We pack solid laboratory reagents in 100 g lots and ship them to laboratories that open each pack many times. We need an amber wide-mouth reagent bottle with a screw cap.

1. Volume is 1,000,000 a year. Aim for €0.45 per empty pack, with its text.
2. It holds 100 g of powder with a bulk density down to 0.6 g/ml, and leaves at least a tenth of the brimful volume empty.
3. It fits a carton cell 68 mm square and 130 mm deep. The filled pack weighs no more than 300 g.
4. A spatula or powder funnel needs a clear mouth of at least 32 mm.
5. The neck thread follows the R3/45 packaging finish that our gauges check: 43.3 to 44.2 mm across, single start, right-hand, 4.23 mm pitch.
6. The wall passes no more than 10% of light at any wavelength from 290 to 450 nm. The closed pack keeps moisture out at 5 to 40 °C, and still does after 50 openings.
7. We dry the empty container at 150 °C, before it is marked or filled. In use the outside is wiped with water or 70% ethanol.
8. The first opening leaves a visible sign that cannot be undone, complete within one turn. The cap comes off within two turns and needs no more than 1.5 N m.
9. There is room for at least 60 x 30 mm of text, with half the girth left clear so that the powder level shows.
10. It stands on a 10 degree slope without tipping.
11. The maker is a packaging works with glass and plastics lines. Its plastics tools have two side sliders at most. Our capping head screws caps on at 2.4 N m, and we have no station for shrink sleeves or foil seals.

**Design reasoning**

**What 100 g of light powder asks for**

At 0.6 g/ml, 100 g fills 167 ml. With a tenth left empty, the brimful volume must be at least 185 ml. The other loads are small: about 2.5 N of weight and 2.4 N m of closing torque between cap and body. The harder demands are drying at 150 °C, a seal that lasts 50 openings, and a first opening that shows.

**Glass, because of the dryer**

A pigmented polyethylene or PET bottle would be lighter and would survive drops better, but both soften well below 150 °C. Glass does not, and amber glass also filters the light. Borosilicate would stand faster heating, but the price aim favours ordinary soda-lime container glass. The dryer must therefore heat and cool it gradually.

**Body size**

The neck is about 44 mm across, so the cap comes to about 52 mm. A 50 mm body run up to the full 130 mm cell would hold only about 180 ml, and the cap would overhang it. I take a 60 mm body, 112.5 mm high to the rim. With a 2.5 mm wall, the straight part holds about 192 ml and the shoulder and neck about 29 ml, so 221 ml to the brim. The lightest powder stands about 75 mm above the bench, clear of the shoulder.

A 4 mm wall would add about 50 g of glass and take the filled pack past 300 g. The base is 3.5 mm thick and pushed up 2.4 mm in the middle, so the bottle stands on a ring and cannot rock on a bulged centre. The 5 mm heel radius lets the ring reach out to 25 mm radius.

The bottle is pressed to a parison with a finished neck, blown in a split mould, then annealed. That asks for an even wall, round corners and a coarse thread. The bore is 36 mm, with a short lead-in for the funnel.

**A seal that forgives a glass rim**

A plug or fin moulded into the cap would save a piece, but it would have to follow every variation in a glass rim. A soft liner takes that up. I use a 2 mm disc of dense polyethylene foam, punched from sheet.

The rim sinks 0.6 mm into it, a 30% squeeze, over the last 0.6 / 4.23 x 360 = 51 degrees of turning. The liner is also the stop. The 1.4 mm of foam that remains keeps glass and cap apart as tolerances add up and the foam takes a set. The cap's thread runs on by the same 1.4 mm, so it does not bottom first.

The lead angle is atan(4.23 / (π x 43)), or 1.8 degrees, so friction holds the cap against the foam's push. The neck thread is 6.5 mm long, and 6.5 / 4.23 gives 1.5 turns to free it.

**Showing the first opening**

There is no station for a sleeve or foil, and a separate ring would add a piece and an operation. So the polypropylene cap carries a tear-off band, moulded in the same shot.

The band needs something to catch on. I put a bead 44.8 mm across below the thread. A solid ridge inside the band with 0.9 mm of overlap would have to stretch about 4% to pass it (0.9 / 21.5), with its drag twisting the thin bridges. Four hinged flaps, 6 mm wide and 0.75 mm thick, swing aside instead. They lean 9 degrees inward from 0.4 mm hinges at the band's foot, so the bead pushes them outward on the way down. They then spring back under it.

At the first opening the square flap ends meet the bead after 0.5 mm of rise, or 43 degrees. The liner leaves the rim at 51 degrees, so at nominal sizes the band is caught before the seal opens. The margin is only 0.1 mm of rise, and a lasting set in the foam eats into it.

Eight bridges join band and cap across a 1.8 mm gap. Each narrows to 0.3 mm thick and about 0.17 mm² at the lip. At 35 MPa they yield at 8 x 0.165 x 35, or about 46 N. I estimate that the band holds about 86 N before its flaps turn over, and about 60 N on the smallest neck at 40 °C; both need testing. The bridges should go first.

At capping, four pads on the band meet the lip once the bridges have given 0.3 mm, and take the push from there. After tearing, the band drops until its hinges rest on the shoulder, 2.3 mm below their place on the closed pack, and the gap stays visible.

**Getting the cap out of its mould**

The threaded core unscrews while the mould is shut. Twelve ribs inside the lip hold the cap against turning. The liner seat is 42 mm across, no wider than the thread's crests, so it does not trap the core.

The bridges are triangular because only two sliders are available. The worst ones stand 60 degrees from the sliders' travel, and flanks at 61 degrees just let them go. The flaps are moulded hanging down and are folded up afterwards.

For grip, the head has 200 shallow flutes with 1 degree of draft, so the cavity lifts straight off. A ramp on the skirt gives the thumb a step for tightening.

**Label**

The body is a true cylinder from 5 to about 80 mm above the bench. A die-cut self-adhesive paper label, 70 x 35 mm, covers 133 degrees of it and leaves the rest clear.

**Bought stock and order of assembly**

Foam sheet and label stock are bought in; there are no other bought parts.

1. Fold the flaps up and press the liner into the cap.
2. Dry and fill the bottle, and clear its rim.
3. Screw the closure on to 2.4 N m; the flaps pass the bead.
4. Wipe on the label.

**Check against the brief**

- Cost: not costed; piece prices at 1,000,000 a year must be added up against €0.45 before release. Soda-lime glass, the one-shot cap and band, and plain die-cut liner and label serve the aim.
- Contents: met. 167 ml in 221 ml leaves 24% empty, where a tenth is asked.
- Carton cell: met, at 60.2 mm over the label and 116.1 mm high in a cell of 68 and 130 mm.
- Mass: met, at about 255 g of the 300 g allowed (145 g glass, 10 g closure, 100 g powder).
- Mouth: met, at 36 mm for a least of 32 mm.
- Neck thread: to be tested. It is drawn at 44 mm and 4.23 mm pitch, only 0.2 mm under the upper limit, so the scatter of the glass has to be gauged. The cap's thread is also drawn at 44 mm, so its running clearance on a 44.2 mm neck must be set and tested.
- Light, moisture and 50 openings: to be tested, along with the squeeze that 2.4 N m really gives the foam.
- Drying at 150 °C: met by the bare glass if heated gradually. Cap, liner and label must stay out of the dryer.
- Wiping with water or 70% ethanol: missed by the label. It is drawn as plain paper, which soaks up both, so it needs a film face or a varnish, and ink that resists ethanol.
- Sign of opening within one turn: missed if the turn stops between 51 and about 90 degrees, as told below. For a full turn, to be tested. I expect the last bridge to tear at about 180 degrees.
- Cap off within two turns: met, at 1.5.
- Opening torque: to be tested. I expect 1.2 N m to loosen, which is 24 N on each side of the 49.6 mm head, then about 0.45 N m as the bridges tear.
- Text and clear girth: met, at 70 x 35 mm (60 x 30 asked) and 63% clear (half asked).
- Slope: met. Even with all the mass at the top of the cap, it would tip only at atan(25 / 116), or 12 degrees, beyond the 10 of the brief.

Besides the label and the tests above, three points remain open. The seal opens at 51 degrees but the bridges yield only near 90, so a small turn can let air in without a tear. The flaps' reach, the bridges' stretch and the liner's squeeze must change together until the bridges tear before the rim is free, with the foam's set counted in. The bridge necks must stay under 0.33 mm in production, or the margin over the flaps shrinks. The cap is about 3.7 mm thick around the liner seat, against 2.2 mm in its top, so that ring cools last and may sink; the head must be stepped in there, unless a mould-filling calculation shows that the ring packs out.

design.py (build123d, millimetres) builds the pieces and their assembly, and ends with product, the parts list, where each made piece names the folder of its shop programs. Its other words: bodies: what moves as one, the first standing still; joins: how the copies of a body hold; joints: a tree, each at 0 in the pose drawn; holds_by: the pair that keeps a setting, or hand, or load; stops: copies that meet at the end of a range; followers: pushed along until they touch; order: each copy with the way it comes from, and how far; show: about six seconds of the product at work; comes_out: pulls right out; limbs: a latch, tab or flap that bends as part of its piece; yearly: how many are made in a year; spec: the ratings, loads, sizes and flows of such a product; fills: oil, gas, sand, potting or vacuum in a vessel, not drawn.

FILE: design.py
"""Amber wide-mouth reagent bottle, 200 ml, with a lined screw cap whose tamper band tears off at the first opening."""
from math import atan, ceil, cos, degrees, radians, tan

from build123d import *


# Bottle
BODY_R = 30
BOTTLE_H = 112.5
HEEL_R = 5
SHOULDER_Z = 87
SHOULDER_R = 9
SHOULDER_SLOPE = 20
WALL = 2.5
BASE_T = 3.5
PUSH_UP = 2.4  # concave base
PUSH_UP_R = 80
STAND_R = 24  # inner edge of the standing ring

# Neck with the R3/45 thread, 6 to the inch, lengthened for a locking bead
THREAD_D = 44
PITCH = 4.23
THREAD_Z = 104
THREAD_L = 6.5
NECK_R = 20.8
BORE_R = 18
LEAD_IN = 0.5
BEAD_R = 22.4
BEAD_LAND = 1
BEAD_H = 3.2
BEAD_EDGE_R = 0.5

# Liner of dense polyethylene foam, 400 kg/m3, pressed into a seat in the cap's head
LINER_T = 2
LINER_GRIP = 0.15  # a side
SQUEEZE = 0.6
SEAT_R = 21  # the minor radius of the cap's thread, so that nothing traps the unscrewing core
SEAT_LEAD_IN = 0.6

# Cap; heights from the lower edge of its lip
CAP_R = 24.8
CAP_H = 16
CAP_EDGE_R = 1.8
KNURL_Z = 10.8
KNURL_COUNT = 200
KNURL_DEPTH = 0.15
FLUTE_R = 0.4
GROOVE_W = 1.2
GROOVE_DEPTH = 0.6
FLARE_Z = 5
LIP_R = 25.7
LIP_H = 3
LIP_EDGE_R = 0.7
TAB_R = 26.3
TAB_H = 6
TAB_ARC = 36
TOP_T = 2.2
DRAFT = 1
LIP_BORE = 23.2
THREAD_LEAD_IN = 0.7

# Ribs in the lip that keep the cap from turning with its core
DOG_COUNT = 12
DOG_R = 22.2
DOG_W = 1.2
DOG_Z = 2.4

# Tamper band, moulded with the cap; once its bridges are torn it drops on the shoulder and stays on the neck
BAND_H = 6.2
BAND_R = 24.3
WAIST_R = 24.2
WAIST_H = 3.4
FOOT_R = 24.6
BAND_T = 0.7
GAP = 1.8  # under the lip

# Flaps, folded up inside the band on living hinges. At capping they swing aside;
# at the first opening they stand end-on under the locking bead, so the bridges tear
FLAP_COUNT = 4
FLAP_W = 6
FLAP_T = 0.75
HINGE_T = 0.4
CATCH = 0.9  # overlap under the locking bead
RISE = 0.5  # until they meet it, which is before the liner leaves the rim

# Bridges, one on each side of a flap; their necks tear before the flaps can spread the band and turn over
BRIDGE_ANGLE = 30  # from the middle of the flap
BRIDGE_NECK = 0.3  # thickness at the lip
BRIDGE_ROOT = 0.7  # thickness at the band
BRIDGE_FLANK = 61  # half the angle of the triangular section, which two sliders can leave

# Pads over the flaps; the lip pushes on them at capping and spares the bridges
PAD_W = 6
PAD_GAP = 0.3

LABEL_H = 35
LABEL_Z = 46
LABEL_END = 245  # degrees round the bottle
LABEL_CORNER = 1.5
LABEL_L = 70
LABEL_T = 0.15
ADHESIVE = 0.02

TAPER = tan(radians(DRAFT))
THREAD_R = THREAD_D / 2
THREAD_TOP = THREAD_Z + THREAD_L
ROOM_R = BODY_R - WALL
CEILING = CAP_H - TOP_T
SEAT_Z = CEILING - LINER_T
LINER_D = 2 * (SEAT_R + LINER_GRIP)
LINER_Z = BOTTLE_H - SQUEEZE
CAP_Z = LINER_Z + LINER_T - CEILING
BEAD_Z = CAP_Z - GAP + RISE
THREAD_START = THREAD_Z - CAP_Z
FOOT_Z = -GAP - BAND_H
WAIST_Z = FOOT_Z + WAIST_H
BAND_BORE = WAIST_R - BAND_T
FOOT_BORE = FOOT_R - BAND_T
HINGE_Z = FOOT_Z + HINGE_T
TIP_R = BEAD_R - CATCH
FLAP_LEAN = degrees(atan(CATCH / (-GAP - HINGE_Z)))
LABEL_R = BODY_R + ADHESIVE
LABEL_ARC = degrees(LABEL_L / (LABEL_R + LABEL_T / 2))


def shoulder_z(r, depth=0):
    """Height of the shoulder's cone at radius r, so deep under its outside."""
    slope = radians(SHOULDER_SLOPE)
    return SHOULDER_Z + (BODY_R - r) * tan(slope) - depth / cos(slope)


# Half sections: (radius, height) or (radius, height, corner radius)
BOTTLE_OUTSIDE = [
    (0, PUSH_UP), (STAND_R / 3, PUSH_UP, PUSH_UP_R), (STAND_R, 0, HEEL_R), (BODY_R, 0, HEEL_R),  # base
    (BODY_R, SHOULDER_Z, SHOULDER_R), (NECK_R, shoulder_z(NECK_R), WALL),  # shoulder
    (NECK_R, BEAD_Z, 0.6), (BEAD_R, BEAD_Z, BEAD_EDGE_R), (BEAD_R, BEAD_Z + BEAD_LAND, 1), (NECK_R, BEAD_Z + BEAD_H, 1),  # locking bead
    (NECK_R, THREAD_Z - 1, 1), (THREAD_R, THREAD_Z), (THREAD_R, THREAD_TOP),  # thread
    (NECK_R, THREAD_TOP + 0.2, 0.3), (NECK_R, BOTTLE_H, 0.4), (0, BOTTLE_H),  # sealing rim
]
BOTTLE_ROOM = [
    (0, PUSH_UP + BASE_T), (STAND_R / 3, PUSH_UP + BASE_T, PUSH_UP_R), (ROOM_R, BASE_T - 0.5, 3),
    (ROOM_R, shoulder_z(ROOM_R, WALL), SHOULDER_R - WALL), (BORE_R, shoulder_z(BORE_R, WALL), 2 * WALL),
    (BORE_R, BOTTLE_H - LEAD_IN), (BORE_R + 2 * LEAD_IN, BOTTLE_H + LEAD_IN), (0, BOTTLE_H + LEAD_IN),
]
CAP_OUTSIDE = [
    (0, 0), (LIP_R, 0, LIP_EDGE_R), (LIP_R, LIP_H, 2), (CAP_R, FLARE_Z, 3),  # lip
    (CAP_R, KNURL_Z - GROOVE_W, 0.3), (CAP_R - GROOVE_DEPTH, KNURL_Z - GROOVE_W * 0.75, 0.3), (CAP_R - GROOVE_DEPTH, KNURL_Z, 0.3),  # groove
    (CAP_R, KNURL_Z), (CAP_R - (CAP_H - KNURL_Z) * TAPER, CAP_H, CAP_EDGE_R), (0, CAP_H),  # head
]
BAND_OUTSIDE = [(0, FOOT_Z), (FOOT_R, FOOT_Z, 0.3), (WAIST_R, WAIST_Z, 6), (BAND_R, -GAP), (0, -GAP)]
CAP_ROOM = [
    (0, FOOT_Z), (FOOT_BORE, FOOT_Z), (BAND_BORE, WAIST_Z), (BAND_BORE - (BAND_H - WAIST_H) * TAPER, -GAP),  # band
    (LIP_BORE, 0), (LIP_BORE - THREAD_START * TAPER, THREAD_START - THREAD_LEAD_IN, 0.6),  # lip
    (THREAD_R, THREAD_START), (THREAD_R, SEAT_Z),  # R3/45 thread; it runs on past the neck's by all that is left of the liner
    (SEAT_R, SEAT_Z + SEAT_LEAD_IN), (SEAT_R, CEILING, 0.2), (0, CEILING),  # liner's seat
]
FLAP_SECTION = [
    (BEAD_R, FOOT_Z, 0.3), (FOOT_BORE + 0.05, FOOT_Z), (FOOT_BORE + 0.05, HINGE_Z), (BEAD_R + FLAP_T, HINGE_Z),  # hinge
    (TIP_R + FLAP_T, -GAP), (TIP_R, -GAP), (BEAD_R, HINGE_Z),  # a ramp that rides over the locking bead, and a square end that holds under it
]
DOG_SECTION = [(DOG_R, DOG_Z), (LIP_BORE, DOG_Z), (LIP_BORE, THREAD_START), (DOG_R, THREAD_START)]


def half_section(points):
    """A half section in the XZ plane, with its corners rounded."""
    with BuildSketch() as section:
        Polygon(*[point[:2] for point in points], align=None)
        for r, z, *corner in points:
            if corner:
                fillet(section.vertices().sort_by_distance((r, z, 0))[0], corner[0])
    return Plane.XZ * section.sketch


def make_bottle():
    with BuildPart() as bottle:
        revolve(half_section(BOTTLE_OUTSIDE))
        revolve(half_section(BOTTLE_ROOM), mode=Mode.SUBTRACT)
    return bottle.part


def lug(points, width):
    """A short arc of a half section, centred on +X."""
    arc = degrees(width / BAND_BORE)
    with BuildPart() as part:
        revolve(half_section(points).rotate(Axis.Z, -arc / 2), revolution_arc=arc)
    return part.part


def bridge():
    """A post on +X that tapers from the band to the lip; the bore trims its inner side."""
    with BuildPart() as post:
        for z, r, thickness in [(-GAP, BAND_BORE, BRIDGE_ROOT), (0, LIP_BORE, BRIDGE_NECK)]:
            half = 2 * thickness * tan(radians(BRIDGE_FLANK))
            with BuildSketch(Plane.XY.offset(z)):
                Polygon((r + thickness, 0), (r - thickness, half), (r - thickness, -half), align=None)
        loft()
    return post.part


def folded_flap():
    """A flat strip on +X that leans inward from its hinge at the band's foot."""
    with BuildPart() as strip:
        extrude(half_section(FLAP_SECTION), FLAP_W / 2, both=True)
    return strip.part


def make_cap(flaps=True):
    post, flap, dog = bridge(), folded_flap(), lug(DOG_SECTION, DOG_W)
    with BuildPart() as cap:
        revolve(half_section(CAP_OUTSIDE))
        # thumb tab: a ramp that grows out of the skirt, whose step is pushed to tighten the cap
        with BuildSketch(Plane.XY.offset(LIP_EDGE_R)):
            with BuildLine():
                root = Vector(CAP_R - 0.1, 0).rotate(Axis.Z, -TAB_ARC)
                middle = Vector((CAP_R + TAB_R) / 2, 0).rotate(Axis.Z, -TAB_ARC / 2)
                ThreePointArc(root, middle, (TAB_R, 0))
                Polyline((TAB_R, 0), (0, TAB_R * TAPER), root)
            make_face()
        extrude(amount=TAB_H - LIP_EDGE_R)
        # tamper band, with its pads and bridges
        revolve(half_section(BAND_OUTSIDE))
        with BuildSketch(Plane.XY.offset(-GAP)):
            with PolarLocations(BAND_R, FLAP_COUNT):
                Rectangle(PAD_W, PAD_W)
            Circle(BAND_R, mode=Mode.INTERSECT)
        extrude(amount=GAP - PAD_GAP)
        for side in (-1, 1):
            with PolarLocations(0, FLAP_COUNT, side * BRIDGE_ANGLE):
                add(post)
        # inside, with the flaps and ribs
        revolve(half_section(CAP_ROOM), mode=Mode.SUBTRACT)
        if flaps:
            with PolarLocations(0, FLAP_COUNT):
                add(flap)
        with PolarLocations(0, DOG_COUNT, 180 / DOG_COUNT):
            add(dog)
        # knurl: round flutes that lean with the draft
        with Locations((0, 0, (KNURL_Z + CAP_H - 1) / 2)), PolarLocations(CAP_R + FLUTE_R - KNURL_DEPTH, KNURL_COUNT):
            Cylinder(FLUTE_R, CAP_H - KNURL_Z, rotation=(0, -DRAFT, 0), mode=Mode.SUBTRACT)
    return cap.part


def make_liner():
    with BuildPart() as liner:
        with BuildSketch():
            Circle(LINER_D / 2)
        extrude(amount=LINER_T)
    return liner.part


def make_label():
    with BuildPart() as label:
        with BuildSketch(Plane.XZ), Locations((LABEL_R + LABEL_T / 2, 0)):
            Rectangle(LABEL_T, LABEL_H)
        revolve(revolution_arc=LABEL_ARC)
        fillet(label.edges().sort_by(SortBy.LENGTH)[:4], LABEL_CORNER)
    return label.part


if __name__ == "__main__":
    assembly = Compound(children=[
        Location((0, 0, 0)) * make_bottle(),  # Bottle-1
        Location((0, 0, CAP_Z)) * make_cap(),  # Cap-1
        Location((0, 0, LINER_Z)) * make_liner(),  # Liner-1
        Location((0, 0, LABEL_Z), (0, 0, LABEL_END - LABEL_ARC)) * make_label(),  # Label-1
    ])

NECK_THREAD = {"male": True, "d": THREAD_D, "pitch": PITCH, "from": [0, 0, THREAD_Z], "to": [0, 0, THREAD_TOP]}
CAP_THREAD = {**NECK_THREAD, "male": False, "from": [0, 0, THREAD_START], "to": [0, 0, SEAT_Z]}
FREE = ceil(360 * THREAD_L / PITCH)  # degrees until the thread lets go and the cap lifts off
SEATED = round(360 * SQUEEZE / PITCH)  # degrees over which the liner is squeezed
CAUGHT = round(360 * RISE / PITCH)  # degrees until the flaps meet the locking bead
YIELDED = 90  # degrees until the bridges yield
TORN = 180  # degrees until the last bridge has torn
UP = [0, 0, 1]
BODY = [BODY_R, 0, LABEL_Z]
KNURL = [CAP_R, 0, CAP_Z + KNURL_Z + 1.5]
TWIST = {"joint": "unscrew", "grip": "Cap-1", "at": KNURL, "hold": "Bottle-1", "source": "worked; closing torque from a supplier's chart"}
SEAL = [["Liner-1", "Bottle-1"], ["Cap-1", "Bottle-1"]]


def flap_limb(n):
    """The nth flap as a limb of the cap: it swings out on its hinge until it lies along the band."""
    def place(*point):
        return [round(v, 2) for v in Vector(point).rotate(Axis.Z, n * 360 / FLAP_COUNT)]
    corners = place(TIP_R - 0.1, -FLAP_W / 2 - 0.05, HINGE_Z + 0.05), place(BEAD_R + FLAP_T + 0.02, FLAP_W / 2 + 0.05, -GAP + 0.1)
    return {"name": f"flap {n + 1}", "of": "Cap-1", "box": [list(map(min, *corners)), list(map(max, *corners))],
            "at": place(BEAD_R + FLAP_T / 2, 0, CAP_Z + HINGE_Z), "axis": place(0, 1, 0), "range": [0, ceil(FLAP_LEAN)]}


FLAPS = [flap_limb(n) for n in range(FLAP_COUNT)]

product = {
    "name": "Amber wide-mouth reagent bottle, 200 ml",
    "yearly": 1000000,
    "pieces": {
        "Bottle": {"folder": "bottle", "material": "amber glass", "finish": "#2a1608 glass", "threads": [NECK_THREAD]},
        "Cap": {"folder": "cap", "material": "PP", "finish": "#c8241a plastic", "threads": [CAP_THREAD]},
        "Liner": {"folder": "liner", "material": "foam", "finish": "white foam"},
        "Label": {"folder": "label", "material": "card", "finish": "white paper"},
    },
    "bodies": {"bottle": ["Bottle-1", "Label-1"], "cap": ["Cap-1", "Liner-1"]},
    "joins": [["Liner-1", "Cap-1", "press"], ["Label-1", "Bottle-1", "glue"]],
    "joints": [
        {"name": "unscrew", "type": "screw", "on": "bottle", "moves": "cap", "at": [0, 0, THREAD_Z], "axis": UP,
         "pitch": PITCH, "range": [0, FREE], "comes_out": True, "holds_by": ["Liner-1", "Bottle-1"]},
    ],
    "stops": [{"joint": "unscrew", "at": 0, "between": ["Liner-1", "Bottle-1"]}],
    "limbs": FLAPS,
    "followers": [{"joint": flap["name"], "between": [flap["name"], "Bottle-1"], "toward": -1} for flap in FLAPS],
    "fills": [{"in": "Bottle-1", "of": "sand", "litres": 0.065}],  # 100 g of reagent powder
    "order": [
        {"group": "closure", "steps": [
            {"put": ["Cap-1"]},
            {"put": ["Liner-1"], "from": [0, 0, -1], "travel": 20}]},
        {"put": ["Bottle-1"]},
        {"put": ["@closure"], "from": UP, "travel": 25},  # screwed on; the band's flaps swing over the locking bead
        {"put": ["Label-1"], "from": [-1, 0, 0], "travel": 30},  # comes flat and is wiped round
    ],
    "show": [
        {"move": {"unscrew": TORN}, "seconds": 1.5},
        {"move": {"unscrew": FREE}, "seconds": 2},
        {"move": {"unscrew": 0}, "seconds": 2.5},
    ],
    "spec": {
        "size": [2 * BODY_R, 2 * BODY_R, CAP_Z + CAP_H], "grams": 255,  # filled
        "wetted": ["Bottle-1", "Liner-1"], "meets": ["water", "ethanol"], "range_c": [5, 40],
        "flows": [{"of": "air", "bar": 0, "in": [0, 0, LABEL_Z], "out": [BODY_R, 0, BOTTLE_H], "open": {"unscrew": FREE}, "shut": {"unscrew": 0}}],
        "acts": [
            {"act": "lift", "mate": "bench", "from": 0, "to": 100, "grip": "Bottle-1", "at": BODY, "by": ["weight"],
             "curve": [[0, 0], [1, 2.6], [100, 2.6]], "source": "worked, with 100 g of powder"},
            {"act": "screw cap first opening", **TWIST, "from": 0, "to": FREE, "by": [*SEAL, "tearing of the bridges"],
             "curve": [[0, 0], [2, 1200], [CAUGHT, 150], [YIELDED, 450], [TORN, 30], [FREE, 30]]},
            {"act": "lift cap off", "mate": "bottle neck", "from": 0, "to": 15, "grip": "Cap-1", "at": KNURL, "hold": "Bottle-1",
             "by": ["weight"], "curve": [[0, 0.1], [15, 0.1]], "source": "worked"},
            {"act": "scoop out powder", "mate": "spatula", "from": 0, "to": 100, "hold": "Bottle-1",
             "by": ["drag of the powder"], "curve": [[0, 0], [60, 0], [100, 2]], "source": "worked"},
            {"act": "screw cap close", **TWIST, "from": FREE, "to": 0, "by": SEAL,
             "curve": [[FREE, 30], [SEATED, 30], [SEATED / 2, 900], [0, 2400]]},
            {"act": "screw cap open", **TWIST, "from": 0, "to": FREE, "by": SEAL,
             "curve": [[0, 0], [2, 1200], [SEATED / 2, 450], [SEATED, 30], [FREE, 30]]},
        ],
    },
}
